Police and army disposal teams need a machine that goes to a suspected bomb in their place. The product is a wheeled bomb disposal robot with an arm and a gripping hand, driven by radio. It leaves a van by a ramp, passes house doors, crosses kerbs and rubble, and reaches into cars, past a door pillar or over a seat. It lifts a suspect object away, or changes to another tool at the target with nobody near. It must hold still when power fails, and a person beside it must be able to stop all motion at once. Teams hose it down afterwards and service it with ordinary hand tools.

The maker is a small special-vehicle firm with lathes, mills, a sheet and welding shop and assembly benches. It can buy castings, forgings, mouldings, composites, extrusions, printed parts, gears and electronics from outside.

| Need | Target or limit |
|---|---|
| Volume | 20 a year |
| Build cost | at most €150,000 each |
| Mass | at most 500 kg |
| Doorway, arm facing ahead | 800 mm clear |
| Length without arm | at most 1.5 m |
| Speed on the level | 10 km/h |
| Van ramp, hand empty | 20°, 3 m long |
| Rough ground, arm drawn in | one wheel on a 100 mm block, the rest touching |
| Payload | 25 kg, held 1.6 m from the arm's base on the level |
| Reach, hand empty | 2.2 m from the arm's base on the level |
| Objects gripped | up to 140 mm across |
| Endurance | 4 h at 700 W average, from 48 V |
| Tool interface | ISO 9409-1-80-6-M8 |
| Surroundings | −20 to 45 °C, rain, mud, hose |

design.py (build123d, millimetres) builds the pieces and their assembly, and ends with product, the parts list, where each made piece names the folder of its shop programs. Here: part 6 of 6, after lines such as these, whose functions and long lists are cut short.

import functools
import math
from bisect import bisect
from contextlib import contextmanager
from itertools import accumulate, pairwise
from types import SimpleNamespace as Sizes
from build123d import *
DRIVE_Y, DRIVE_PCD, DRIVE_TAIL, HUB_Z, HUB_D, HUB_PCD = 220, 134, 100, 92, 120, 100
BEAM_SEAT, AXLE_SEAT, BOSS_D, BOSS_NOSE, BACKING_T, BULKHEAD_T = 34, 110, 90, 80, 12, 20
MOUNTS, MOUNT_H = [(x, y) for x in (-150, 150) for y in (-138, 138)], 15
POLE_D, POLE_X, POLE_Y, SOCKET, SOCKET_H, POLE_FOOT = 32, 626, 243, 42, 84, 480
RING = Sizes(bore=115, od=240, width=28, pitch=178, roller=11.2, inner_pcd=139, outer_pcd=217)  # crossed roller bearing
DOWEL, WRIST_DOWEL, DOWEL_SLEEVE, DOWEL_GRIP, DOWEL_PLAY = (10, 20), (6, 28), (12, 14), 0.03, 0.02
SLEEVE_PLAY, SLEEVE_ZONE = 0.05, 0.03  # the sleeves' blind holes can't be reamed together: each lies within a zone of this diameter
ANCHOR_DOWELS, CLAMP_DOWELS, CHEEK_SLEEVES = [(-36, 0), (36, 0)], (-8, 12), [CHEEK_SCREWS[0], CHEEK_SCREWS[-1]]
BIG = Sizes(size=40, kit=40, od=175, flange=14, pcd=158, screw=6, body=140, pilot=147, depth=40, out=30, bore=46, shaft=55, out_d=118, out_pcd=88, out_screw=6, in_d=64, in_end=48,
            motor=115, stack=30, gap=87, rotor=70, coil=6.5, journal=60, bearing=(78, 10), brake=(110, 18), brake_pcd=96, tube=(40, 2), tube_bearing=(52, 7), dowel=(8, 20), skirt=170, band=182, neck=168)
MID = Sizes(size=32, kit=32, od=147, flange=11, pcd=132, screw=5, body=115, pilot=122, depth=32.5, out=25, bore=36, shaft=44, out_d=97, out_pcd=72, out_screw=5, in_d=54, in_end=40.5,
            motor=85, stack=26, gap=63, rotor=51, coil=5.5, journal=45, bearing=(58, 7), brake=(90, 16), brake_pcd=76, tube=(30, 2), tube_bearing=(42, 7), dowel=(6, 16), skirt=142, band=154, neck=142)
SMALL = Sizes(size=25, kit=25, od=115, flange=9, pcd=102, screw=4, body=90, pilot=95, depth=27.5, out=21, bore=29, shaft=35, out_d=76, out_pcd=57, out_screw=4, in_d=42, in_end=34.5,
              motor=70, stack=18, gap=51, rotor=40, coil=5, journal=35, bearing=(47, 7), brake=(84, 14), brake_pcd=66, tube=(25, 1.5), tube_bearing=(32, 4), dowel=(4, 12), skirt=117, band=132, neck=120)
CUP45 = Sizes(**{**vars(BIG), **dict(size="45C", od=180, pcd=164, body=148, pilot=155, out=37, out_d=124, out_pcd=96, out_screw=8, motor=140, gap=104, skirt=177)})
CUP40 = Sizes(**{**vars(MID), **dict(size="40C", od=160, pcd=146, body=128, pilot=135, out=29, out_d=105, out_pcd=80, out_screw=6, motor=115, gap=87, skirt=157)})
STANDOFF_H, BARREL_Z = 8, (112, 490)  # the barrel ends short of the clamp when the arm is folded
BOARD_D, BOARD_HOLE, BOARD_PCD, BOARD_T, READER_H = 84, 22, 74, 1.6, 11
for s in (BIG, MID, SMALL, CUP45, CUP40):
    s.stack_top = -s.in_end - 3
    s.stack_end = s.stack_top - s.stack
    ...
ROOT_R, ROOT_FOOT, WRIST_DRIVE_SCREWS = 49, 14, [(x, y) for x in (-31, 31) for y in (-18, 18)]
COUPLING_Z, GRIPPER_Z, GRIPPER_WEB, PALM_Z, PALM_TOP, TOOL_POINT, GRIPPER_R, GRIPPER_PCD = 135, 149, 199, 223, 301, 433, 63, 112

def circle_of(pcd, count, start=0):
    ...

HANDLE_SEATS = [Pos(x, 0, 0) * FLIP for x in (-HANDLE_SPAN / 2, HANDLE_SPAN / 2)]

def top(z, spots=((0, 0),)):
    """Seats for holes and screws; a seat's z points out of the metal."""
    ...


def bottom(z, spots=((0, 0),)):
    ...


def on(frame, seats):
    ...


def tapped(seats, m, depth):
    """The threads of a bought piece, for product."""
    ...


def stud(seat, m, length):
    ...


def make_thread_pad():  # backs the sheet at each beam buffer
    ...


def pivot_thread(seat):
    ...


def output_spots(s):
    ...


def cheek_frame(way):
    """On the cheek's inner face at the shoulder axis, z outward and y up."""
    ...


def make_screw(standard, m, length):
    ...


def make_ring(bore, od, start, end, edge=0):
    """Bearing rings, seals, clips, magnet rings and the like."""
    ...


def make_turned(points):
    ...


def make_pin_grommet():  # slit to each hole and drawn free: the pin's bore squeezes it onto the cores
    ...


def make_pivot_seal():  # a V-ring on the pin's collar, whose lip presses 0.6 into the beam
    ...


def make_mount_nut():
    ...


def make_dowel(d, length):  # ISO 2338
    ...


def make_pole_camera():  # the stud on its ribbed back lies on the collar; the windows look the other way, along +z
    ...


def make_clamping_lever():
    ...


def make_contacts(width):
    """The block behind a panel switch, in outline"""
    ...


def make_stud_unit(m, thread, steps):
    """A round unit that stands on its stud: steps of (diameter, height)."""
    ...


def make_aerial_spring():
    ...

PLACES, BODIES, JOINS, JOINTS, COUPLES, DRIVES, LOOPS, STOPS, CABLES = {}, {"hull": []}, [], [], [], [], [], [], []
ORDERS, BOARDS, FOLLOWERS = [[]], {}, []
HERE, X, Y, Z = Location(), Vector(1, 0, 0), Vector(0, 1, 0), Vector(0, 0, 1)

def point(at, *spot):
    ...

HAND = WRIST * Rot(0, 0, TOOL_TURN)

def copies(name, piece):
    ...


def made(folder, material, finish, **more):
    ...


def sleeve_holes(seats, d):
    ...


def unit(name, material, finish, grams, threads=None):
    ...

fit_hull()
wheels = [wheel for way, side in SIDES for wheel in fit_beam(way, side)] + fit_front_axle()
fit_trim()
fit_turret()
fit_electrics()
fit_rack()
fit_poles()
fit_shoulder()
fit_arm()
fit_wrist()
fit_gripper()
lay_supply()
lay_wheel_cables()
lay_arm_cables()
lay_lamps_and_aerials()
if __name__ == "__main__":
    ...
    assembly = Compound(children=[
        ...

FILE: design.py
        *copies("Pole camera", make_pole_camera()),  # Pole camera
        *copies("Socket", make_stud_unit(22, 11, [(30, 4), (22, 2), (26, 10)])),  # Socket
        *copies("Stop button", make_stud_unit(22, 13, [(29.5, 11), (18, 9), (40, 13), (32, 6)])),  # Stop button
        *copies("Stop contacts", make_contacts(20)),  # Stop contacts
        *copies("Key switch", make_stud_unit(22, 13, [(30, 9), (19, 2)])),  # Key switch
        *copies("Key contacts", make_contacts(10)),  # Key contacts
        *copies("Panel nut", make_ring(22, 29, 0, 5, 0.5)),  # Panel nut
        *copies("Dowel", make_dowel(*DOWEL)),  # Dowel
        *copies("Wrist dowel", make_dowel(*WRIST_DOWEL)),  # Wrist dowel
        *copies("Dowel sleeve", make_ring(8.4, DOWEL_SLEEVE[0], 0, DOWEL_SLEEVE[1], 0.4)),  # Dowel sleeve
        *copies("Pivot seal", make_pivot_seal()),  # Pivot seal
        *copies("Pin grommet", make_pin_grommet()),  # Pin grommet
        *copies("Mount nut", make_mount_nut()),  # Mount nut
        *copies("Thread pad", make_thread_pad()),  # Thread pad
        *copies("Latch plunger", make_stud_unit(8, 12, [(13, 8), (7, 8), (22, 12)])),  # Latch plunger
        *copies("Clamping lever", make_clamping_lever()),  # Clamping lever
        *copies("Pole plug", make_turned([(0, -12), (POLE_D / 2 - 2.03, -12, -1), (POLE_D / 2 - 2.03, 0), (18, 0), (18, 22, 2), (0, 22)])),  # Pole plug
        *copies("Whip aerial", make_stud_unit(8, 12, [(13, 8), (9, 14), (5, 130), (8, 18)])),  # Whip aerial
        *copies("Aerial spring", make_aerial_spring()),  # Aerial spring
        *copies("Aerial coil", make_ring(0, 23, 100, 185)),  # Aerial coil
        *copies("Aerial ferrule", make_ring(0, 22, 185, 235, 1)),  # Aerial ferrule
        *copies("Aerial rod", make_turned([(0, 235), (7, 235), (4, 800, 2), (0, 800)])),  # Aerial rod
        *copies("Button screw M3x6", make_screw("ISO7380", 3, 6)),  # Button screw M3x6
        *copies("Button screw M3x8", make_screw("ISO7380", 3, 8)),  # Button screw M3x8
        *copies("Button screw M4x10", make_screw("ISO7380", 4, 10)),  # Button screw M4x10
        *copies("Button screw M5x12", make_screw("ISO7380", 5, 12)),  # Button screw M5x12
        *copies("Button screw M5x16", make_screw("ISO7380", 5, 16)),  # Button screw M5x16
        *copies("Button screw M6x16", make_screw("ISO7380", 6, 16)),  # Button screw M6x16
        *copies("Button screw M6x22", make_screw("ISO7380", 6, 22)),  # Button screw M6x22
        *copies("Button screw M6x28", make_screw("ISO7380", 6, 28)),  # Button screw M6x28
        *copies("Cap screw M3x14", make_screw("ISO4762", 3, 14)),  # Cap screw M3x14
        *copies("Cap screw M3x18", make_screw("ISO4762", 3, 18)),  # Cap screw M3x18
        *copies("Cap screw M3x25", make_screw("ISO4762", 3, 25)),  # Cap screw M3x25
        *copies("Cap screw M4x12", make_screw("ISO4762", 4, 12)),  # Cap screw M4x12
        *copies("Cap screw M4x16", make_screw("ISO4762", 4, 16)),  # Cap screw M4x16
        *copies("Cap screw M4x25", make_screw("ISO4762", 4, 25)),  # Cap screw M4x25
        *copies("Cap screw M5x16", make_screw("ISO4762", 5, 16)),  # Cap screw M5x16
        *copies("Cap screw M5x20", make_screw("ISO4762", 5, 20)),  # Cap screw M5x20
        *copies("Cap screw M5x28", make_screw("ISO4762", 5, 28)),  # Cap screw M5x28
        *copies("Cap screw M5x50", make_screw("ISO4762", 5, 50)),  # Cap screw M5x50
        *copies("Cap screw M5x90", make_screw("ISO4762", 5, 90)),  # Cap screw M5x90
        *copies("Cap screw M6x16", make_screw("ISO4762", 6, 16)),  # Cap screw M6x16
        *copies("Cap screw M6x20", make_screw("ISO4762", 6, 20)),  # Cap screw M6x20
        *copies("Cap screw M6x25", make_screw("ISO4762", 6, 25)),  # Cap screw M6x25
        *copies("Cap screw M6x35", make_screw("ISO4762", 6, 35)),  # Cap screw M6x35
        *copies("Cap screw M6x80", make_screw("ISO4762", 6, 80)),  # Cap screw M6x80
        *copies("Cap screw M8x20", make_screw("ISO4762", 8, 20)),  # Cap screw M8x20
        *copies("Cap screw M8x25", make_screw("ISO4762", 8, 25)),  # Cap screw M8x25
        *copies("Cap screw M8x35", make_screw("ISO4762", 8, 35)),  # Cap screw M8x35
        *copies("Cap screw M8x50", make_screw("ISO4762", 8, 50)),  # Cap screw M8x50
        *copies("Cap screw M10x25", make_screw("ISO4762", 10, 25)),  # Cap screw M10x25
        *copies("Cap screw M10x35", make_screw("ISO4762", 10, 35)),  # Cap screw M10x35
        *copies("Countersunk screw M4x12", make_screw("ISO10642", 4, 12)),  # Countersunk screw M4x12
        *copies("Countersunk screw M5x12", make_screw("ISO10642", 5, 12)),  # Countersunk screw M5x12
        *copies("Countersunk screw M5x16", make_screw("ISO10642", 5, 16)),  # Countersunk screw M5x16
        *copies("Countersunk screw M6x20", make_screw("ISO10642", 6, 20)),  # Countersunk screw M6x20
        *copies("Countersunk screw M8x20", make_screw("ISO10642", 8, 20)),  # Countersunk screw M8x20
        *copies("Set screw M4x4", make_screw("ISO4026", 4, 4)),  # Set screw M4x4
        *copies("Set screw M5x6", make_screw("ISO4026", 5, 6)),  # Set screw M5x6
        *copies("Set screw M6x6", make_screw("ISO4026", 6, 6)),  # Set screw M6x6
        *copies("Set screw M8x25", make_screw("ISO4026", 8, 25)),  # Set screw M8x25
    ])

    CHANGER = "electric ball-lock tool changer, robot side and tool plate, ISO 9409-1-80-6-M8, 48 V, 250 N m, self-locking, 12 spring contacts"
    product = {
        "name": "Six-wheeled bomb disposal robot with a nine-axis arm",
        "yearly": 20,
        "pieces": {
            "Belly": made("belly", "aluminium 5052-H32", "#414537 paint"),
            "Rear bar": made("rear_bar", "aluminium 5052-H32", "#414537 paint"),
            "Hull side": made("hull_side", "aluminium 5052-H32", "#414537 paint"),
            "Pivot backing": made("pivot_backing", "aluminium 5052-H32", "#414537 paint"),
            "Bulkhead": made("bulkhead", "aluminium 5052-H32", "#414537 paint"),
            "Nose floor": made("nose_floor", "aluminium 5052-H32", "#414537 paint"),
            "Nose doubler": made("nose_doubler", "aluminium 5052-H32", "#414537 paint"),
            "Nose wall": made("nose_wall", "aluminium 5052-H32", "#414537 paint"),
            "Nose bezel": made("nose_bezel", "aluminium 5052-H32", "#414537 paint"),
            "Stern plate": made("stern_plate", "aluminium 5052-H32", "#414537 paint"),
            "Stern wall": made("stern_wall", "aluminium 5052-H32", "#414537 paint"),
            "Sponson left": made("sponson_left", "aluminium 5052-H32", "#414537 paint"),
            "Sponson right": made("sponson_right", "aluminium 5052-H32", "#414537 paint"),
            "Sponson end": made("sponson_end", "aluminium 5052-H32", "#414537 paint"),
            "Buffer cup": made("buffer_cup", "aluminium 6061-T6", "#414537 paint"),
            "Deck tray": made("deck_tray", "aluminium 5052-H32", "#414537 paint"),
            "Tray corner": made("tray_corner", "aluminium 6061-T6", "#414537 paint"),
            "Eye pad": made("eye_pad", "aluminium 5052-H32", "#414537 paint"),
            "Ring pad": made("ring_pad", "aluminium 5052-H32", "#414537 paint"),
            "Deck rib": made("deck_rib", "aluminium 5052-H32", "#414537 paint"),
            "Bay wall": made("bay_wall", "aluminium 5052-H32", "#414537 paint"),
            "Deck": made("deck", "aluminium 5052-H32", "#414537 paint"),
            "Turret ring": made("turret_ring", "aluminium 5052-H32", "#414537 paint"),
            "Nose bracket": made("nose_bracket", "aluminium 5052-H32", "#414537 paint"),
            "Hitch bracket": made("hitch_bracket", "aluminium 5052-H32", "#414537 paint"),
            "Frame arm": made("frame_arm", "aluminium 5052-H32", "#414537 paint"),
            "Mast shelf": made("mast_shelf", "aluminium 5052-H32", "#414537 paint"),
            "Battery rail": made("battery_rail", "aluminium 6061-T6", "#414537 paint"),
            "Battery frame": made("battery_frame", "aluminium 5052-H32", "#414537 paint"),
            "Battery wall": made("battery_wall", "aluminium 5052-H32", "#414537 paint"),
            "Battery keeper": made("battery_keeper", "aluminium 5052-H32", "aluminium"),
            "Pole socket": made("pole_socket", "aluminium 6061-T6", "#414537 paint"),
            "Side strip": made("side_strip", "aluminium 5052-H32", "#1d1e1f paint"),
            "Rear strip": made("rear_strip", "aluminium 5052-H32", "#1d1e1f paint"),
            "Hatch lid": made("hatch_lid", "aluminium 5052-H32", "#414537 paint"),
            "Battery door": made("battery_door", "aluminium 5052-H32", "#414537 paint"),
            "Beam cover": made("beam_cover", "aluminium 5052-H32", "#414537 paint"),
            "Axle cap": made("axle_cap", "aluminium 5052-H32", "#414537 paint"),
            "Hatch gasket": made("hatch_gasket", "rubber EPDM", "black rubber"),
            "Door gasket": made("door_gasket", "foam", "black rubber"),
            "Electronics tray": made("electronics_tray", "aluminium 5052-H32", "aluminium"),
            "Hitch pin": made("hitch_pin", "stainless steel 303", "stainless steel"),
            "Actuator pin": made("actuator_pin", "stainless steel 303", "stainless steel"),
            "Guide pin": made("guide_pin", "stainless steel 303", "stainless steel"),
            "Palm pin": made("palm_pin", "stainless steel 420", "stainless steel"),
            "Finger pin": made("finger_pin", "stainless steel 420", "stainless steel"),
            "Trunnion": made("trunnion", "stainless steel 303", "stainless steel"),
            "Idler stub": made("idler_stub", "alloy steel 42CrMo4", "blackened steel"),
            "Tool flange": made("tool_flange", "aluminium 6061-T6", "aluminium"),
            "Spider": made("spider", "stainless steel 420", "stainless steel"),
            "Pivot pin": made("pivot_pin", "alloy steel 42CrMo4", "zinc steel", threads=pivot_thread(BEAM_SEAT)),
            "Axle pin": made("axle_pin", "alloy steel 42CrMo4", "zinc steel", threads=pivot_thread(AXLE_SEAT)),
            "Shoulder pin": made("shoulder_pin", "alloy steel 42CrMo4", "blackened steel"),
            "Rocking beam": made("rocking_beam", "aluminium 6061-T6", "#414537 paint"),
            "Axle box": made("axle_box", "aluminium 6061-T6", "#414537 paint"),
            "Axle end": made("axle_end", "aluminium 6061-T6", "#414537 paint"),
            "Axle boss": made("axle_boss", "aluminium 6061-T6", "#414537 paint"),
            "Fin cover": made("fin_cover", "aluminium 6061-T6", "#30332b paint"),
            "Rim": made("rim", "aluminium 6061-T6", "#30332b paint"),
            "Hub disc": made("hub_disc", "aluminium 6061-T6", "#9a907c paint"),
            "Tyre": made("tyre", "rubber NR", "#2b2a28 rubber"),
            "Pole sleeve": made("pole_sleeve", "aluminium 6061-T6", "#414537 paint"),
            "Aerial pole": made("aerial_pole", "aluminium 6061-T6", "#414537 paint"),
            "Whip pole": made("whip_pole", "aluminium 6061-T6", "#414537 paint"),
            "Aerial bracket": made("aerial_bracket", "aluminium 6061-T6", "#414537 paint"),
            "Pole cap": made("pole_cap", "aluminium 6061-T6", "#414537 paint"),
            "Control box left": made("control_box_left", "aluminium 6061-T6", "#414537 paint"),
            "Control box right": made("control_box_right", "aluminium 6061-T6", "#414537 paint"),
            "Rack plate": made("rack_plate", "aluminium 6061-T6", "#414537 paint"),
            "Tool stand": made("tool_stand", "aluminium 6061-T6", "#414537 paint"),
            "Camera pole": made("camera_pole", "aluminium 6061-T6", "#1d1e1f paint"),
            "Camera collar": made("camera_collar", "aluminium 6061-T6", "#1d1e1f paint"),
            "Cradle post": made("cradle_post", "aluminium 6061-T6", "#1d1e1f paint"),
            "Cradle ring": made("cradle_ring", "aluminium 6061-T6", "#1d1e1f paint"),
            "Tool rest": made("tool_rest", "aluminium 6061-T6", "#1d1e1f paint"),
            "Stand plate": made("stand_plate", "aluminium 6061-T6", "#1d1e1f paint"),
            "Stand cap": made("stand_cap", "aluminium 6061-T6", "#1d1e1f paint"),
            "Mast foot": made("mast_foot", "aluminium 6061-T6", "#cfcab8 paint"),
            "Turret base": made("turret_base", "aluminium 6061-T6", "#414537 paint"),
            "Turret table": made("turret_table", "aluminium 6061-T6", "#414537 paint"),
            "Turret shim": made("turret_shim", "stainless steel 304", "stainless steel"),
            "Turret body": made("turret_body", "aluminium 6061-T6", "#26282a paint"),
            "Cheek": made("cheek", "aluminium 6061-T6", "#26282a paint"),
            "Anchor": made("anchor", "aluminium 6061-T6", "#26282a paint"),
            "Actuator clamp": made("actuator_clamp", "aluminium 6061-T6", "#26282a paint"),
            "Shoulder ring": made("shoulder_ring", "aluminium 6061-T6", "#26282a paint"),
            "End ring": made("end_ring", "aluminium 6061-T6", "#26282a paint"),
            "Fork band": made("fork_band", "aluminium 6061-T6", "#26282a paint"),
            "Fork root": made("fork_root", "aluminium 6061-T6", "#26282a paint"),
            "Cheek cover": made("cheek_cover", "aluminium 5052-H32", "#1d1e1f paint"),
            "Knuckle": made("knuckle", "aluminium A356", "#26282a paint"),
            "Upper link": made("upper_link", "aluminium A356", "#59604a paint"),
            "Middle link": made("middle_link", "aluminium A356", "#59604a paint"),
            "Fore link": made("fore_link", "aluminium A356", "#59604a paint"),
            "First elbow housing": made("first_elbow_housing", "aluminium A356", "#4d5149 paint"),
            "First elbow yoke": made("first_elbow_yoke", "aluminium A356", "#4d5149 paint"),
            "Second elbow housing": made("second_elbow_housing", "aluminium A356", "#4d5149 paint"),
            "Second elbow yoke": made("second_elbow_yoke", "aluminium A356", "#4d5149 paint"),
            "First elbow cap": made("first_elbow_cap", "aluminium A356", "#4d5149 paint"),
            "First yoke cap": made("first_yoke_cap", "aluminium 6061-T6", "#4d5149 paint"),
            "Second elbow cap": made("second_elbow_cap", "aluminium A356", "#4d5149 paint"),
            "Second yoke cap": made("second_yoke_cap", "aluminium A356", "#4d5149 paint"),
            "Tine": made("tine", "aluminium 6061-T6", "#363a33 paint"),
            "Cable tine": made("cable_tine", "aluminium 6061-T6", "#363a33 paint"),
            "Wrist box": made("wrist_box", "aluminium 6061-T6", "#363a33 paint"),
            "Tail cap": made("tail_cap", "aluminium 6061-T6", "#363a33 paint"),
            "Camera housing": made("camera_housing", "aluminium 6061-T6", "#363a33 paint"),
            "Gripper body": made("gripper_body", "aluminium 6061-T6", "#363a33 paint"),
            "Palm": made("palm", "aluminium 6061-T6", "#363a33 paint"),
            "Tine cover": made("tine_cover", "aluminium 5052-H32", "#363a33 paint"),
            "Port cap": made("port_cap", "aluminium 6061-T6", "#2f5fc8 paint"),
            "Outer link": made("outer_link", "alloy steel 42CrMo4", "bright steel"),
            "Inner link": made("inner_link", "alloy steel 42CrMo4", "bright steel"),
            "Finger": made("finger", "alloy steel 42CrMo4", "bright steel"),
            "Link bush": made("link_bush", "phosphor bronze", "bronze"),
            "Finger core": made("finger_core", "ASA", "#e6b412 plastic"),
            "Finger pad": made("finger_pad", "rubber NBR", "black rubber"),
            "Servo board": made("servo_board", "FR4", "green"),
            "Power board": made("power_board", "FR4", "green"),
            "Motor housing 40": made("motor_housing_40", "aluminium 6061-T6", "aluminium"),
            "Rotor shaft 40": made("rotor_shaft_40", "stainless steel 303", "stainless steel"),
            "Cable tube 40": made("cable_tube_40", "aluminium 6061-T6", "aluminium"),
            "Drive ring 40": made("drive_ring_40", "aluminium 6061-T6", "#4d5149 paint"),
            "Neck ring 40": made("neck_ring_40", "aluminium 6061-T6", "#26282a paint"),

            "Reducer housing 40": unit("strain wave reducer, high-torque hollow unit 40, 160 to 1, 382 N m at 2000 rpm, 586 average, 841 peak", "alloy steel", "grey steel", 5200),
            "Reducer output 40": unit("strain wave reducer, high-torque hollow unit 40, 160 to 1, 382 N m at 2000 rpm, 586 average, 841 peak", "bearing steel", "bright steel", 1540, tapped(top(BIG.out, output_spots(BIG)), BIG.out_screw, 2.2 * BIG.out_screw)),
            "Wave generator 40": unit("strain wave reducer, high-torque hollow unit 40, 160 to 1, 382 N m at 2000 rpm, 586 average, 841 peak", "alloy steel", "bright steel", 430),
            "Motor stator 40": unit("frameless torque motor 115 x 30, 48 V, 5.2 N m, Hall sensors", "laminated steel and copper", "copper", 1070),
            "Motor rotor 40": unit("frameless torque motor 115 x 30, 48 V, 5.2 N m, Hall sensors", "steel ring with neodymium magnets", "nickel", 440),
            "Rotor bearing outer ring 40": unit("thin section ball bearing 60 x 78 x 10, sealed, clearance C3", "bearing steel", "bright steel", 50),
            "Rotor bearing inner ring 40": unit("thin section ball bearing 60 x 78 x 10, sealed, clearance C3", "bearing steel", "bright steel", 50),
            "Tube bearing outer ring 40": unit("thin section ball bearing 40 x 52 x 7, sealed, clearance C3", "bearing steel", "bright steel", 16),
            "Tube bearing inner ring 40": unit("thin section ball bearing 40 x 52 x 7, sealed, clearance C3", "bearing steel", "bright steel", 16),
            "Brake body 40": unit("spring-applied hollow shaft brake 8 N m, 24 V 0.5 A", "steel", "blackened steel", 700, tapped(bottom(BIG.brake_end, circle_of(BOARD_PCD, 3)), 3, 7)),
            "Brake disc 40": unit("spring-applied hollow shaft brake 8 N m, 24 V 0.5 A", "steel", "steel", 70),
            "Motor encoder 40": unit("magnetic encoder ring, motor track, size 40", "steel", "dark grey steel", 12),
            "Output encoder 40": unit("magnetic encoder ring, absolute track, size 40", "steel", "dark grey steel", 5),
            "Lip seal 40": unit("V-ring seal VL-140", "rubber NBR", "black rubber", 20),
            "Output dowel 40": {"bought": "ISO2338 8x20", "finish": "stainless steel"},
            "Motor housing 32": made("motor_housing_32", "aluminium 6061-T6", "aluminium"),
            "Rotor shaft 32": made("rotor_shaft_32", "stainless steel 303", "stainless steel"),
            "Cable tube 32": made("cable_tube_32", "aluminium 6061-T6", "aluminium"),
            "Drive ring 32": made("drive_ring_32", "aluminium 6061-T6", "#59604a paint"),
            "Neck ring 32": made("neck_ring_32", "aluminium 6061-T6", "#26282a paint"),
            "Reducer housing 32": unit("strain wave reducer, high-torque hollow unit 32, 160 to 1, 178 N m at 2000 rpm, 281 average, 484 peak", "alloy steel", "grey steel", 2900),
            "Reducer output 32": unit("strain wave reducer, high-torque hollow unit 32, 160 to 1, 178 N m at 2000 rpm, 281 average, 484 peak", "bearing steel", "bright steel", 820, tapped(top(MID.out, output_spots(MID)), MID.out_screw, 2.2 * MID.out_screw)),
            "Wave generator 32": unit("strain wave reducer, high-torque hollow unit 32, 160 to 1, 178 N m at 2000 rpm, 281 average, 484 peak", "alloy steel", "bright steel", 260),
            "Motor stator 32": unit("frameless torque motor 85 x 26, 48 V, 2.7 N m, Hall sensors", "laminated steel and copper", "copper", 510),
            "Motor rotor 32": unit("frameless torque motor 85 x 26, 48 V, 2.7 N m, Hall sensors", "steel ring with neodymium magnets", "nickel", 216),
            "Rotor bearing outer ring 32": unit("thin section ball bearing 45 x 58 x 7, sealed, clearance C3", "bearing steel", "bright steel", 20),
            "Rotor bearing inner ring 32": unit("thin section ball bearing 45 x 58 x 7, sealed, clearance C3", "bearing steel", "bright steel", 20),
            "Tube bearing outer ring 32": unit("thin section ball bearing 30 x 42 x 7, sealed, clearance C3", "bearing steel", "bright steel", 13),
            "Tube bearing inner ring 32": unit("thin section ball bearing 30 x 42 x 7, sealed, clearance C3", "bearing steel", "bright steel", 13),
            "Brake body 32": unit("spring-applied hollow shaft brake 4 N m, 24 V 0.5 A", "steel", "blackened steel", 420, tapped(bottom(MID.brake_end, circle_of(BOARD_PCD, 3)), 3, 7)),
            "Brake disc 32": unit("spring-applied hollow shaft brake 4 N m, 24 V 0.5 A", "steel", "steel", 42),
            "Motor encoder 32": unit("magnetic encoder ring, motor track, size 32", "steel", "dark grey steel", 12),
            "Output encoder 32": unit("magnetic encoder ring, absolute track, size 32", "steel", "dark grey steel", 4),
            "Lip seal 32": unit("V-ring seal VL-120", "rubber NBR", "black rubber", 15),
            "Output dowel 32": {"bought": "ISO2338 6x16", "finish": "stainless steel"},
            "Motor housing 25": made("motor_housing_25", "aluminium 6061-T6", "aluminium"),
            "Motor housing 45C": made("motor_housing_45c", "aluminium 6061-T6", "aluminium"),
            "Motor housing 40C": made("motor_housing_40c", "aluminium 6061-T6", "aluminium"),
            "Rotor shaft 25": made("rotor_shaft_25", "stainless steel 303", "stainless steel"),
            "Cable tube 25": made("cable_tube_25", "aluminium 6061-T6", "aluminium"),
            "Cable tube 45C": made("cable_tube_45c", "aluminium 6061-T6", "aluminium"),
            "Cable tube 40C": made("cable_tube_40c", "aluminium 6061-T6", "aluminium"),
            "Drive ring 25": made("drive_ring_25", "aluminium 6061-T6", "#26282a paint"),
            "Reducer housing 25": unit("strain wave reducer, high-torque hollow unit 25, 160 to 1, 87 N m at 2000 rpm, 140 average, 229 peak", "alloy steel", "grey steel", 1400),
            "Reducer output 25": unit("strain wave reducer, high-torque hollow unit 25, 160 to 1, 87 N m at 2000 rpm, 140 average, 229 peak", "bearing steel", "bright steel", 400, tapped(top(SMALL.out, output_spots(SMALL)), SMALL.out_screw, 2.2 * SMALL.out_screw)),
            "Wave generator 25": unit("strain wave reducer, high-torque hollow unit 25, 160 to 1, 87 N m at 2000 rpm, 140 average, 229 peak", "alloy steel", "bright steel", 130),
            "Motor stator 25": unit("frameless torque motor 70 x 18, 48 V, 1.25 N m, Hall sensors", "laminated steel and copper", "copper", 273),
            "Motor rotor 25": unit("frameless torque motor 70 x 18, 48 V, 1.25 N m, Hall sensors", "steel ring with neodymium magnets", "nickel", 113),
            "Rotor bearing outer ring 25": unit("thin section ball bearing 35 x 47 x 7, sealed, clearance C3", "bearing steel", "bright steel", 15),
            "Rotor bearing inner ring 25": unit("thin section ball bearing 35 x 47 x 7, sealed, clearance C3", "bearing steel", "bright steel", 15),
            "Tube bearing outer ring 25": unit("thin section ball bearing 25 x 32 x 4, sealed, clearance C3", "bearing steel", "bright steel", 4),
            "Tube bearing inner ring 25": unit("thin section ball bearing 25 x 32 x 4, sealed, clearance C3", "bearing steel", "bright steel", 4),
            "Brake body 25": unit("spring-applied hollow shaft brake 2 N m, 24 V 0.5 A", "steel", "blackened steel", 310, tapped(bottom(SMALL.brake_end, circle_of(BOARD_PCD, 3)), 3, 7)),
            "Brake disc 25": unit("spring-applied hollow shaft brake 2 N m, 24 V 0.5 A", "steel", "steel", 31),
            "Motor encoder 25": unit("magnetic encoder ring, motor track, size 25", "steel", "dark grey steel", 12),
            "Output encoder 25": unit("magnetic encoder ring, absolute track, size 25", "steel", "dark grey steel", 3),
            "Lip seal 25": unit("axial shaft seal RB 90 x 115 x 5.5", "rubber NBR", "black rubber", 25),
            "Output dowel 25": {"bought": "ISO2338 4x12", "finish": "stainless steel"},
            "Reducer housing 45C": unit("strain wave reducer, high-torque cup unit 45 with hollow shaft, 160 to 1, 523 N m at 2000 rpm, 819 average, 1147 peak", "alloy steel", "grey steel", 5400),
            "Reducer output 45C": unit("strain wave reducer, high-torque cup unit 45 with hollow shaft, 160 to 1, 523 N m at 2000 rpm, 819 average, 1147 peak", "bearing steel", "bright steel", 1900, tapped(top(CUP45.out, output_spots(CUP45)), CUP45.out_screw, 2.2 * CUP45.out_screw)),
            "Wave generator 45C": unit("strain wave reducer, high-torque cup unit 45 with hollow shaft, 160 to 1, 523 N m at 2000 rpm, 819 average, 1147 peak", "alloy steel", "bright steel", 480),
            "Motor stator 45C": unit("frameless torque motor 140 x 30, 48 V, 7.6 N m, Hall sensors", "laminated steel and copper", "copper", 1600),
            "Motor rotor 45C": unit("frameless torque motor 140 x 30, 48 V, 7.6 N m, Hall sensors", "steel ring with neodymium magnets, on an aluminium hub", "nickel", 700),
            "Lip seal 45C": unit("V-ring seal VL-150", "rubber NBR", "black rubber", 22),
            "Reducer housing 40C": unit("strain wave reducer, high-torque cup unit 40 with hollow shaft, 160 to 1, 382 N m at 2000 rpm, 586 average, 841 peak", "alloy steel", "grey steel", 3600),
            "Reducer output 40C": unit("strain wave reducer, high-torque cup unit 40 with hollow shaft, 160 to 1, 382 N m at 2000 rpm, 586 average, 841 peak", "bearing steel", "bright steel", 1100, tapped(top(CUP40.out, output_spots(CUP40)), CUP40.out_screw, 2.2 * CUP40.out_screw)),
            "Wave generator 40C": unit("strain wave reducer, high-torque cup unit 40 with hollow shaft, 160 to 1, 382 N m at 2000 rpm, 586 average, 841 peak", "alloy steel", "bright steel", 300),
            "Motor stator 40C": unit("frameless torque motor 115 x 26, 48 V, 4.5 N m, Hall sensors", "laminated steel and copper", "copper", 930),
            "Motor rotor 40C": unit("frameless torque motor 115 x 26, 48 V, 4.5 N m, Hall sensors", "steel ring with neodymium magnets, on an aluminium hub", "nickel", 480),
            "Lip seal 40C": unit("V-ring seal VL-130", "rubber NBR", "black rubber", 17),
            "Encoder reader 40": unit("dual track magnetic encoder reader, size 40, for tracks of 63 and 42.5 mm, 3.3 V, absolute 18 bit", "glass-filled plastic", "black plastic", 25),
            "Encoder reader 32": unit("dual track magnetic encoder reader, size 32, for tracks of 48 and 32.5 mm, 3.3 V, absolute 18 bit", "glass-filled plastic", "black plastic", 25),
            "Encoder reader 25": unit("dual track magnetic encoder reader, size 25, for tracks of 38 and 26.5 mm, 3.3 V, absolute 18 bit", "glass-filled plastic", "black plastic", 25),
            "Slip ring body": unit("capsule slip ring 22 mm, 12 ways, 5 A", "plastic", "black plastic", 25),
            "Slip ring rotor": unit("capsule slip ring 22 mm, 12 ways, 5 A", "plastic", "black plastic", 8),
            "Turret bearing outer ring": unit("bolted crossed roller bearing 115 x 240 x 28, static 135 kN", "bearing steel", "bright steel", 3971),
            "Turret bearing inner ring": unit("bolted crossed roller bearing 115 x 240 x 28, static 135 kN", "bearing steel", "bright steel", 2829, tapped(top(RING.width, circle_of(RING.inner_pcd, 12)), 8, RING.width)),
            "Turret seal": unit("axial lip seal 244 x 266 x 3.6", "rubber NBR", "black rubber", 30),
            "Shoulder bearing outer ring": unit("ball bearing 6008-2RS, 40 x 68 x 15", "bearing steel", "bright steel", 100),
            "Shoulder bearing inner ring": unit("ball bearing 6008-2RS, 40 x 68 x 15", "bearing steel", "bright steel", 100),
            "Shoulder encoder": unit("magnetic encoder ring and reader 52, bore 40, absolute 18 bit", "steel", "dark grey steel", 45),
            "Shoulder reader": unit("magnetic encoder ring and reader 52, bore 40, absolute 18 bit", "aluminium", "black plastic", 20),
            "Actuator case": unit("electric linear actuator 48 V 500 W, ball screw, 10000 N rated, 14000 N peak, 36 mm/s, stroke 300, with brake and end switches", "aluminium and steel", "#232527 paint", 5200),
            "Actuator barrel": unit("electric linear actuator 48 V 500 W, ball screw, 10000 N rated, 14000 N peak, 36 mm/s, stroke 300, with brake and end switches", "aluminium", "#d3d5d8 paint", 3800),
            "Actuator rod": unit("electric linear actuator 48 V 500 W, ball screw, 10000 N rated, 14000 N peak, 36 mm/s, stroke 300, with brake and end switches", "stainless steel", "chrome", 1300),
            "Wheel motor": unit("wheel drive: brushless motor 48 V 750 W, 0.1 N m/A, 53 A peak, planetary gearbox 25 to 1, spring brake, Hall sensors, taper roller bearings, double lip seal", "steel and aluminium", "#2a2b2c paint", 6200),
            "Wheel hub": unit("wheel drive: brushless motor 48 V 750 W, 0.1 N m/A, 53 A peak, planetary gearbox 25 to 1, spring brake, Hall sensors, taper roller bearings, double lip seal", "alloy steel", "steel", 2000, tapped(top(HUB_Z, circle_of(HUB_PCD, 6)), 10, 15.6)),
            "Wheel controller": unit("traction controller 20 to 80 V, 30 A, 60 A peak, CAN, with phase current control, brake output and safe torque off", "aluminium and electronics", "aluminium", 180),
            "Axle lock": unit("axle lock: spring-extended hydraulic plunger 25, stroke 43, 20 kN, with its own reservoir and a valve 24 V 0.4 A that locks when off", "steel", "blackened steel", 900),
            "Axle lock rod": unit("axle lock: spring-extended hydraulic plunger 25, stroke 43, 20 kN, with its own reservoir and a valve 24 V 0.4 A that locks when off", "hardened steel", "chrome", 320),
            "Rest pad": unit("hardened rest pad 60 x 4, stud M8", "hardened steel", "zinc steel", 92, stud(HERE, 8, 10)),
            "Wrist drive": unit("servo actuator 48 V, strain wave size 20, 160 to 1, 64 N m average, 120 peak, hardened pinion shaft module 2 with 16 teeth, with brake, encoder and drive", "steel and aluminium", "#2a2b2c paint", 2100, tapped(top(0, WRIST_DRIVE_SCREWS), 5, 10)),
            "Wrist drive shaft": unit("servo actuator 48 V, strain wave size 20, 160 to 1, 64 N m average, 120 peak, hardened pinion shaft module 2 with 16 teeth, with brake, encoder and drive", "hardened alloy steel", "steel", 160),
            "Wrist gear": unit("spur gear module 2, 35 teeth, 12 wide, case-hardened and ground, bored and drilled", "hardened steel 16MnCr5", "steel", 270),
            "Idler gear": unit("spur gear module 2, 34 teeth, 12 wide, case-hardened and ground, bore 32", "hardened steel 16MnCr5", "steel", 260),
            "Needle bearing": unit("needle roller bearing HK2512 with inner ring 20 x 25 x 12.5", "bearing steel", "bright steel", 20),
            "Needle bearing inner ring": unit("needle roller bearing HK2512 with inner ring 20 x 25 x 12.5", "bearing steel", "bright steel", 17),
            "Tool changer": unit(CHANGER, "aluminium and steel", "aluminium", 620),
            "Changer plate": unit(CHANGER, "aluminium and steel", "#26282a paint", 480),
            "Gripper drive": unit("roller screw servo actuator 48 V 100 W, lead 1, 3200 N, stroke 30, with brake and drive", "steel and aluminium", "#2a2b2c paint", 900, tapped(top(0, circle_of(58, 3, 60)), 5, 10)),
            "Gripper screw": unit("roller screw servo actuator 48 V 100 W, lead 1, 3200 N, stroke 30, with brake and drive", "steel", "bright steel", 45, tapped(top(0), 6, 12)),
            "Crank pin": unit("hardened dowel pin 6 m6 x 18", "steel", "bright steel", 4),
            "Crank roller": unit("hardened and ground bush DIN 179 A 6 x 10 x 10, greased, as a roller", "hardened steel", "bright steel", 4),
            "E-clip": {"bought": "DIN6799 5", "finish": "stainless steel"},
            "Circlip": {**unit("shaft circlip DIN 471 40 x 1.75, groove 37.5 x 1.85", "spring steel", "blackened steel", 6), "flexible": True},
            "Pin washer": {"bought": "ISO7089 M16", "finish": "stainless steel"},
            "R-clip": {**unit("R-clip 4 mm, for 16 to 20 mm pin, DIN11024, stainless A2", "stainless steel", "stainless steel", 18), "flexible": True},
            "Split ring": unit("split ring 30 x 1.6", "stainless steel", "stainless steel", 2),
            "Gland": {"bought": "GLAND M12", "finish": "black plastic"},
            "Mast stud": unit("locating stud 13, M8", "stainless steel", "blackened steel", 50, stud(HERE, 8, 12)),
            "Cheek stud": unit("rubber stop 18 x 22, stud M6", "rubber NR", "black rubber", 12, stud(HERE, 6, 8)),
            "Cradle stud": unit("ball plunger M8 x 14 with head", "stainless steel", "stainless steel", 7, stud(HERE, 8, 14)),
            "Cable bush": unit("plain plastic bush 18 x 20 x 12", "PA6", "black plastic", 1),
            "Cable grip 40": unit("slit strain relief bush for a 36 mm bore and a 5 to 6 mm loom", "rubber EPDM", "black rubber", 10),
            "Cable grip 32": unit("slit strain relief bush for a 26 mm bore and a 5 to 6 mm loom", "rubber EPDM", "black rubber", 5),
            "Cable grip 25": unit("slit strain relief bush for a 22 mm bore and a 5 to 6 mm loom", "rubber EPDM", "black rubber", 4),
            "Lead grommet": unit("slit sealing insert for a 7 mm bore and a 2.5 mm cable", "rubber EPDM", "black rubber", 0.4),
            "Cable clip": unit("stand-off cable clip for a 5 to 6 mm loom, screw M3", "PA6", "black plastic", 2),
            "Branch fuse": unit("branch box with a 58 V mini blade fuse 4 A: bus in, two fused outputs, signals passed through", "PA6", "black plastic", 14),
            "Pivot bush": unit("flanged bronze bush with graphite plugs 50 x 55 x 18.5, 100 MPa", "bronze", "bronze", 85),
            "Lock nut": unit("self-locking shaft nut M45 x 1.5", "steel", "zinc steel", 120, [{"male": False, "d": 45, "pitch": 1.5, "from": [0, 0, 10], "to": [0, 0, 0]}]),
            "Buffer": unit("rubber buffer 30 x 15, stud M8", "rubber NR", "black rubber", 30, stud(HERE, 8, 20)),
            "Rubber mount": unit("rubber buffer mount 15 x 15 M4, two studs 10 mm", "rubber NR", "black rubber", 8, stud(HERE, 4, 10) + stud(Pos(0, 0, MOUNT_H + 10), 4, 10)),
            "Standoff": unit("hexagon standoff M3 x 8, male and female", "brass", "brass", 2, stud(HERE, 3, 4) + tapped(top(STANDOFF_H), 3, 6)),
            "Battery": unit("slide-in lithium-ion battery pack 48 V 50 Ah, 120 A, with protection board, fuse, thermistor and handle", "cells in an aluminium case", "#23324a paint", 25000),
            "Battery socket": unit("blind-mate battery connector 2 x 150 A, floating, with signal contacts", "glass-filled plastic", "black plastic", 90),
            "Charge gauge": unit("sealed battery gauge 48 V, five bars, self-adhesive", "polycarbonate", "#3f7fb5 plastic", 5),
            "Computer": unit("rugged vehicle computer 24 V 30 W, two CAN ports", "aluminium and electronics", "#1d1e1f paint", 1400),
            "Radio": unit("radio link and video encoder 24 V 25 W", "aluminium and electronics", "aluminium", 700),
            "Contactor": unit("power distribution unit: sealed DC contactor 48 V 200 A with precharge and stop relay, coils 24 V, 14 fused outputs and a fused 30 A charging relay", "aluminium and electronics", "black plastic", 600),
            "Converter": unit("DC converter 48 V to 24 V, 10 A", "aluminium and electronics", "aluminium", 150),
            "Shunt regulator": unit("shunt regulator 58 V, 150 A peak, with its braking resistor for 10 kJ", "aluminium and electronics", "aluminium", 480),
            "Tilt sensor": unit("sealed inclination sensor with gyros, 360 degrees on three axes, 0.3 degrees in motion, CAN, 10 to 60 V", "aluminium and electronics", "black plastic", 40),
            "Handle": unit("bow handle 128 mm, M6", "aluminium", "#1d1e1f paint", 70, tapped(HANDLE_SEATS, 6, 14)),
            "Wing screw": unit("wing screw M5 x 16 with a flat grip", "stainless steel", "grey steel", 14, stud(HERE, 5, 16)),
            "Door spacer": unit("spacer 5.5 x 10 x 2", "stainless steel", "stainless steel", 1),
            "Lashing eye": unit("grade 8 eye bolt M10, 1000 kg in line, 400 kg at any angle", "alloy steel", "#414537 paint", 100, stud(HERE, 10, 17)),
            "Lashing ring": unit("bolt-on lashing ring for two M8, 1000 kg", "alloy steel", "#414537 paint", 230),
            "Edge lamp": unit("sealed LED lamp 24 V 2 W, 38 mm", "polycarbonate", "#55585c plastic", 15),
            "Camera": unit("sealed bullet camera 28 mm, 24 V 2 W", "aluminium and glass", "#15161c plastic", 70),
            "Palm camera": unit("sealed miniature camera 20 mm, 24 V 1 W", "aluminium and glass", "#2a2038 plastic", 25),
            "Video unit": unit("two-channel video encoder for one twisted pair, 48 V in, with a 24 V 10 W supply for its cameras", "aluminium and electronics", "aluminium", 70),
            "Pole camera": unit("sealed driving camera with lamp, 24 V 8 W, stud M6", "aluminium and glass", "#1d1e1f paint", 450, stud(HERE, 6, 6)),
            "Socket": unit("sealed circular connector 22 mm with cap, 48 V 30 A", "aluminium", "grey steel", 45, stud(HERE, 22, 11)),
            "Stop button": unit("sealed latching stop button IP67, M22 mounting, mushroom 40, two break contacts", "PA6", "#d0281e plastic", 28, stud(HERE, 22, 13)),
            "Stop contacts": unit("sealed latching stop button IP67, M22 mounting, mushroom 40, two break contacts", "PA6", "grey plastic", 28),
            "Key switch": unit("sealed on-off key switch IP67, M22 mounting, one make contact, key withdrawn", "PA6", "black plastic", 36, stud(HERE, 22, 13)),
            "Key contacts": unit("sealed on-off key switch IP67, M22 mounting, one make contact, key withdrawn", "PA6", "grey plastic", 20),
            "Panel nut": unit("ring nut M22 x 1.5", "brass", "nickel", 10, tapped(top(5), 22, 5)),
            "Dowel": {"bought": "ISO2338 10x20", "finish": "stainless steel"},
            "Wrist dowel": {"bought": "ISO2338 6x28", "finish": "stainless steel"},
            "Dowel sleeve": unit("hardened dowel sleeve 12 x 8.4 x 14", "alloy steel", "bright steel", 6),
            "Pivot seal": unit("V-ring seal for a 66 mm shaft", "rubber NBR", "black rubber", 10),
            "Pin grommet": unit("split multi-cable sealing insert for a 28 mm bore, 6 x 4.5", "rubber EPDM", "black rubber", 10),
            "Mount nut": {"bought": "ISO10511 M4", "finish": "stainless steel"},
            "Thread pad": made("thread_pad", "aluminium 5052-H32", "#414537 paint"),
            "Latch plunger": unit("index plunger M8 with knob", "steel", "blackened steel", 35, stud(HERE, 8, 12)),
            "Clamping lever": unit("clamping lever M5", "zinc", "#1d1e1f paint", 35, stud(HERE, 5, 5)),
            "Pole plug": unit("tube plug 32", "aluminium", "aluminium", 50),
            "Whip aerial": unit("whip aerial 2.4 GHz, stud M8", "steel and rubber", "#1d1e1f paint", 40, stud(HERE, 8, 12)),
            "Aerial spring": unit("spring-mounted UHF aerial 800 mm, stud M10", "stainless steel", "stainless steel", 220, stud(HERE, 10, 12)),
            "Aerial coil": unit("spring-mounted UHF aerial 800 mm, stud M10", "glass fibre", "#b39d6c plastic", 50),
            "Aerial ferrule": unit("spring-mounted UHF aerial 800 mm, stud M10", "aluminium", "#d9d9d9 paint", 40),
            "Aerial rod": unit("spring-mounted UHF aerial 800 mm, stud M10", "glass fibre", "#1d1e1f paint", 80),
            "Button screw M3x6": {"bought": "ISO7380 M3x6", "finish": "stainless steel"},
            "Button screw M3x8": {"bought": "ISO7380 M3x8", "finish": "stainless steel"},
            "Button screw M4x10": {"bought": "ISO7380 M4x10", "finish": "stainless steel"},
            "Button screw M5x12": {"bought": "ISO7380 M5x12", "finish": "stainless steel"},
            "Button screw M5x16": {"bought": "ISO7380 M5x16", "finish": "stainless steel"},
            "Button screw M6x16": {"bought": "ISO7380 M6x16", "finish": "stainless steel"},
            "Button screw M6x22": {"bought": "ISO7380 M6x22", "finish": "stainless steel"},
            "Button screw M6x28": {"bought": "ISO7380 M6x28", "finish": "stainless steel"},
            "Cap screw M3x14": {"bought": "ISO4762 M3x14", "finish": "zinc steel"},
            "Cap screw M3x18": {"bought": "ISO4762 M3x18", "finish": "zinc steel"},
            "Cap screw M3x25": {"bought": "ISO4762 M3x25", "finish": "zinc steel"},
            "Cap screw M4x12": {"bought": "ISO4762 M4x12", "finish": "zinc steel"},
            "Cap screw M4x16": {"bought": "ISO4762 M4x16", "finish": "zinc steel"},
            "Cap screw M4x25": {"bought": "ISO4762 M4x25", "finish": "zinc steel"},
            "Cap screw M5x16": {"bought": "ISO4762 M5x16", "finish": "zinc steel"},
            "Cap screw M5x20": {"bought": "ISO4762 M5x20", "finish": "zinc steel"},
            "Cap screw M5x28": {"bought": "ISO4762 M5x28", "finish": "zinc steel"},
            "Cap screw M5x50": {"bought": "ISO4762 M5x50", "finish": "zinc steel"},
            "Cap screw M5x90": {"bought": "ISO4762 M5x90", "finish": "zinc steel"},
            "Cap screw M6x16": {"bought": "ISO4762 M6x16", "finish": "zinc steel"},
            "Cap screw M6x20": {"bought": "ISO4762 M6x20", "finish": "zinc steel"},
            "Cap screw M6x25": {"bought": "ISO4762 M6x25", "finish": "zinc steel"},
            "Cap screw M6x35": {"bought": "ISO4762 M6x35", "finish": "zinc steel"},
            "Cap screw M6x80": {"bought": "ISO4762 M6x80", "finish": "zinc steel"},
            "Cap screw M8x20": {"bought": "ISO4762 M8x20", "finish": "zinc steel"},
            "Cap screw M8x25": {"bought": "ISO4762 M8x25", "finish": "zinc steel"},
            "Cap screw M8x35": {"bought": "ISO4762 M8x35", "finish": "zinc steel"},
            "Cap screw M8x50": {"bought": "ISO4762 M8x50", "finish": "zinc steel"},
            "Cap screw M10x25": {"bought": "ISO4762 M10x25", "finish": "zinc steel"},
            "Cap screw M10x35": {"bought": "ISO4762 M10x35", "finish": "zinc steel"},
            "Countersunk screw M4x12": {"bought": "ISO10642 M4x12", "finish": "zinc steel"},
            "Countersunk screw M5x12": {"bought": "ISO10642 M5x12", "finish": "zinc steel"},
            "Countersunk screw M5x16": {"bought": "ISO10642 M5x16", "finish": "zinc steel"},
            "Countersunk screw M6x20": {"bought": "ISO10642 M6x20", "finish": "zinc steel"},
            "Countersunk screw M8x20": {"bought": "ISO10642 M8x20", "finish": "zinc steel"},
            "Set screw M4x4": {"bought": "ISO4026 M4x4", "finish": "zinc steel"},
            "Set screw M5x6": {"bought": "ISO4026 M5x6", "finish": "zinc steel"},
            "Set screw M6x6": {"bought": "ISO4026 M6x6", "finish": "zinc steel"},
            "Set screw M8x25": {"bought": "ISO4026 M8x25", "finish": "zinc steel"},
        },
        "bodies": BODIES, "joins": JOINS, "joints": JOINTS, "stops": STOPS, "loops": LOOPS, "couples": COUPLES, "followers": FOLLOWERS, "drives": DRIVES, "order": ORDERS[0],
        "tolerances": {"Cheek": {"features": sleeve_holes(bottom(0, CHEEK_SLEEVES), DOWEL_SLEEVE[0] + SLEEVE_PLAY)},
                       "Turret body": {"features": sleeve_holes([seat for way in (-1, 1) for seat in on(cheek_frame(way), top(0, CHEEK_SLEEVES))], DOWEL_SLEEVE[0] - DOWEL_GRIP)},
                       "together": [["Anchor", "Turret body"], ["Trunnion", "Wrist box"]]},
        # Rails. 48 V, 200 A: two batteries in parallel, to the contactor and its fused outputs. The shunt regulator behind it holds the bus under 58 V when the motors brake.
        #   The door's socket reaches the batteries through a fused relay, which closes only for a charger, and is dead otherwise.
        #   24 V, 10 A: the converter, fed ahead of the contactor and started by the key switch, to the power board, which fuses computer, radio, lamps and the stop circuit.
        #   12 V and 3.3 V: made on each servo board for its gate drivers, controller and encoder reader. 24 V for wrist and palm camera: the video unit.
        # Wheels: a controller each on the fin cover. It draws 25 A at most, through a 30 A fuse and two cores of 4 mm2, so that all six take 150 A; the computer leaves the arm the rest.
        #   A third lead brings CAN and RUN (3 A fuse). Three silicone cores of 6 mm2 carry the motor's phases (17 A rated, 53 A peak); a lead of its own goes to brake and Hall sensors.
        # Arm: three looms of 2.5 mm2, each on a 25 A fuse, for turret, shoulder and the rest; the last runs undiminished, with CAN, RUN and the video pair, from board to board to the wrist box.
        #   There a 4 A fuse guards the thin leads (0.5 mm2) to the video unit and through the slip ring (5 A a way) to the changer's contacts.
        #   The two accessory sockets each have a cable of 1 mm2 and a 10 A fuse of their own at the contactor; the charge gauge has a 2 A fuse.
        #   Each cartridge's board measures and drives its stator's phases (17 A peak), drives its brake (0.5 A, pulsed down to 24 V) and reads both encoder rings.
        #   The board in the turret drives the shoulder actuator and reads the shoulder encoder; wrist drive, tool changer and gripper drive have their own controllers on the bus.
        # Stop buttons, one on each side and in series: one contact of each drops the contactor, the other the stop relay that feeds RUN (48 V). RUN alone powers gate drives and brake coils,
        #   so every brake falls in whatever the motors feed back, and the axle locks; computer, radio and chassis cameras stay on.
        # Lamps and the axle locks' valves: the power board's outputs. Chassis cameras, both aerials and the arm's video pair: the radio.
        # Tilt sensors, on CAN: the hull's from the computer, those of beams and front axle from the nearest wheel controller's sensor port.
        "cables": CABLES,
        "rolls": {"along": [-1, 0, 0], "wheels": wheels},
        # Guard against overturning. The hull's tilt sensor gives the true vertical, those on beams and front axle the tipping lines, and the joints' angles and currents the centre of mass.
        #   It stops any move of arm or wheels that would bring the weight's line within 5 degrees of a tipping line. A drive may work between rated and peak torque for 10 s; then its brake holds.
        #   Load chart, from the turret and downhill, in the best poses: 25 kg to 1.8 m on the level, 1.6 m on 5 degrees, 1.4 m on 10 and 1.2 m on 15; the empty hand to 2.5, 2.2, 1.9 and 1.6 m,
        #   and to 2.8 m straight ahead on the level. One payload is stated
        # The front axle stays locked, and the wheels only creep, until the hull's weight lies 10 degrees inside the triangle of the axle's pivot and both beams; it locks again at 5.
        #   Carry pose: turret ahead, upper link 24 degrees back, middle link level, fore link hanging. With 25 kg that is 13 degrees inside.
        "tools": [{"on": "Palm-1", "at": point(HAND, 0, 0, TOOL_POINT), "payload_kg": 25}],
        "spec": {"grams": 420000, "volts": 48, "watts": 700, "run_hours": 4},
        "show": [
            {"move": {"roll": 500, "grip": 20, "second elbow": 15}, "seconds": 1.4},
            {"move": {"turret": -20, "first elbow": -14, "second elbow": 10, "wrist": 10, "tool roll": 60}, "seconds": 1.2},
            {"move": {"grip": 0}, "seconds": 0.5},
            {"move": {"first elbow": 35, "second elbow": 5, "wrist": 45, "shoulder": 45, "turret": 50}, "seconds": 1.6},
            {"move": {"upper roll": 40, "middle roll": -50, "fork roll": 70, "tool roll": 240, "roll": 0}, "seconds": 1.6},
        ],
    }
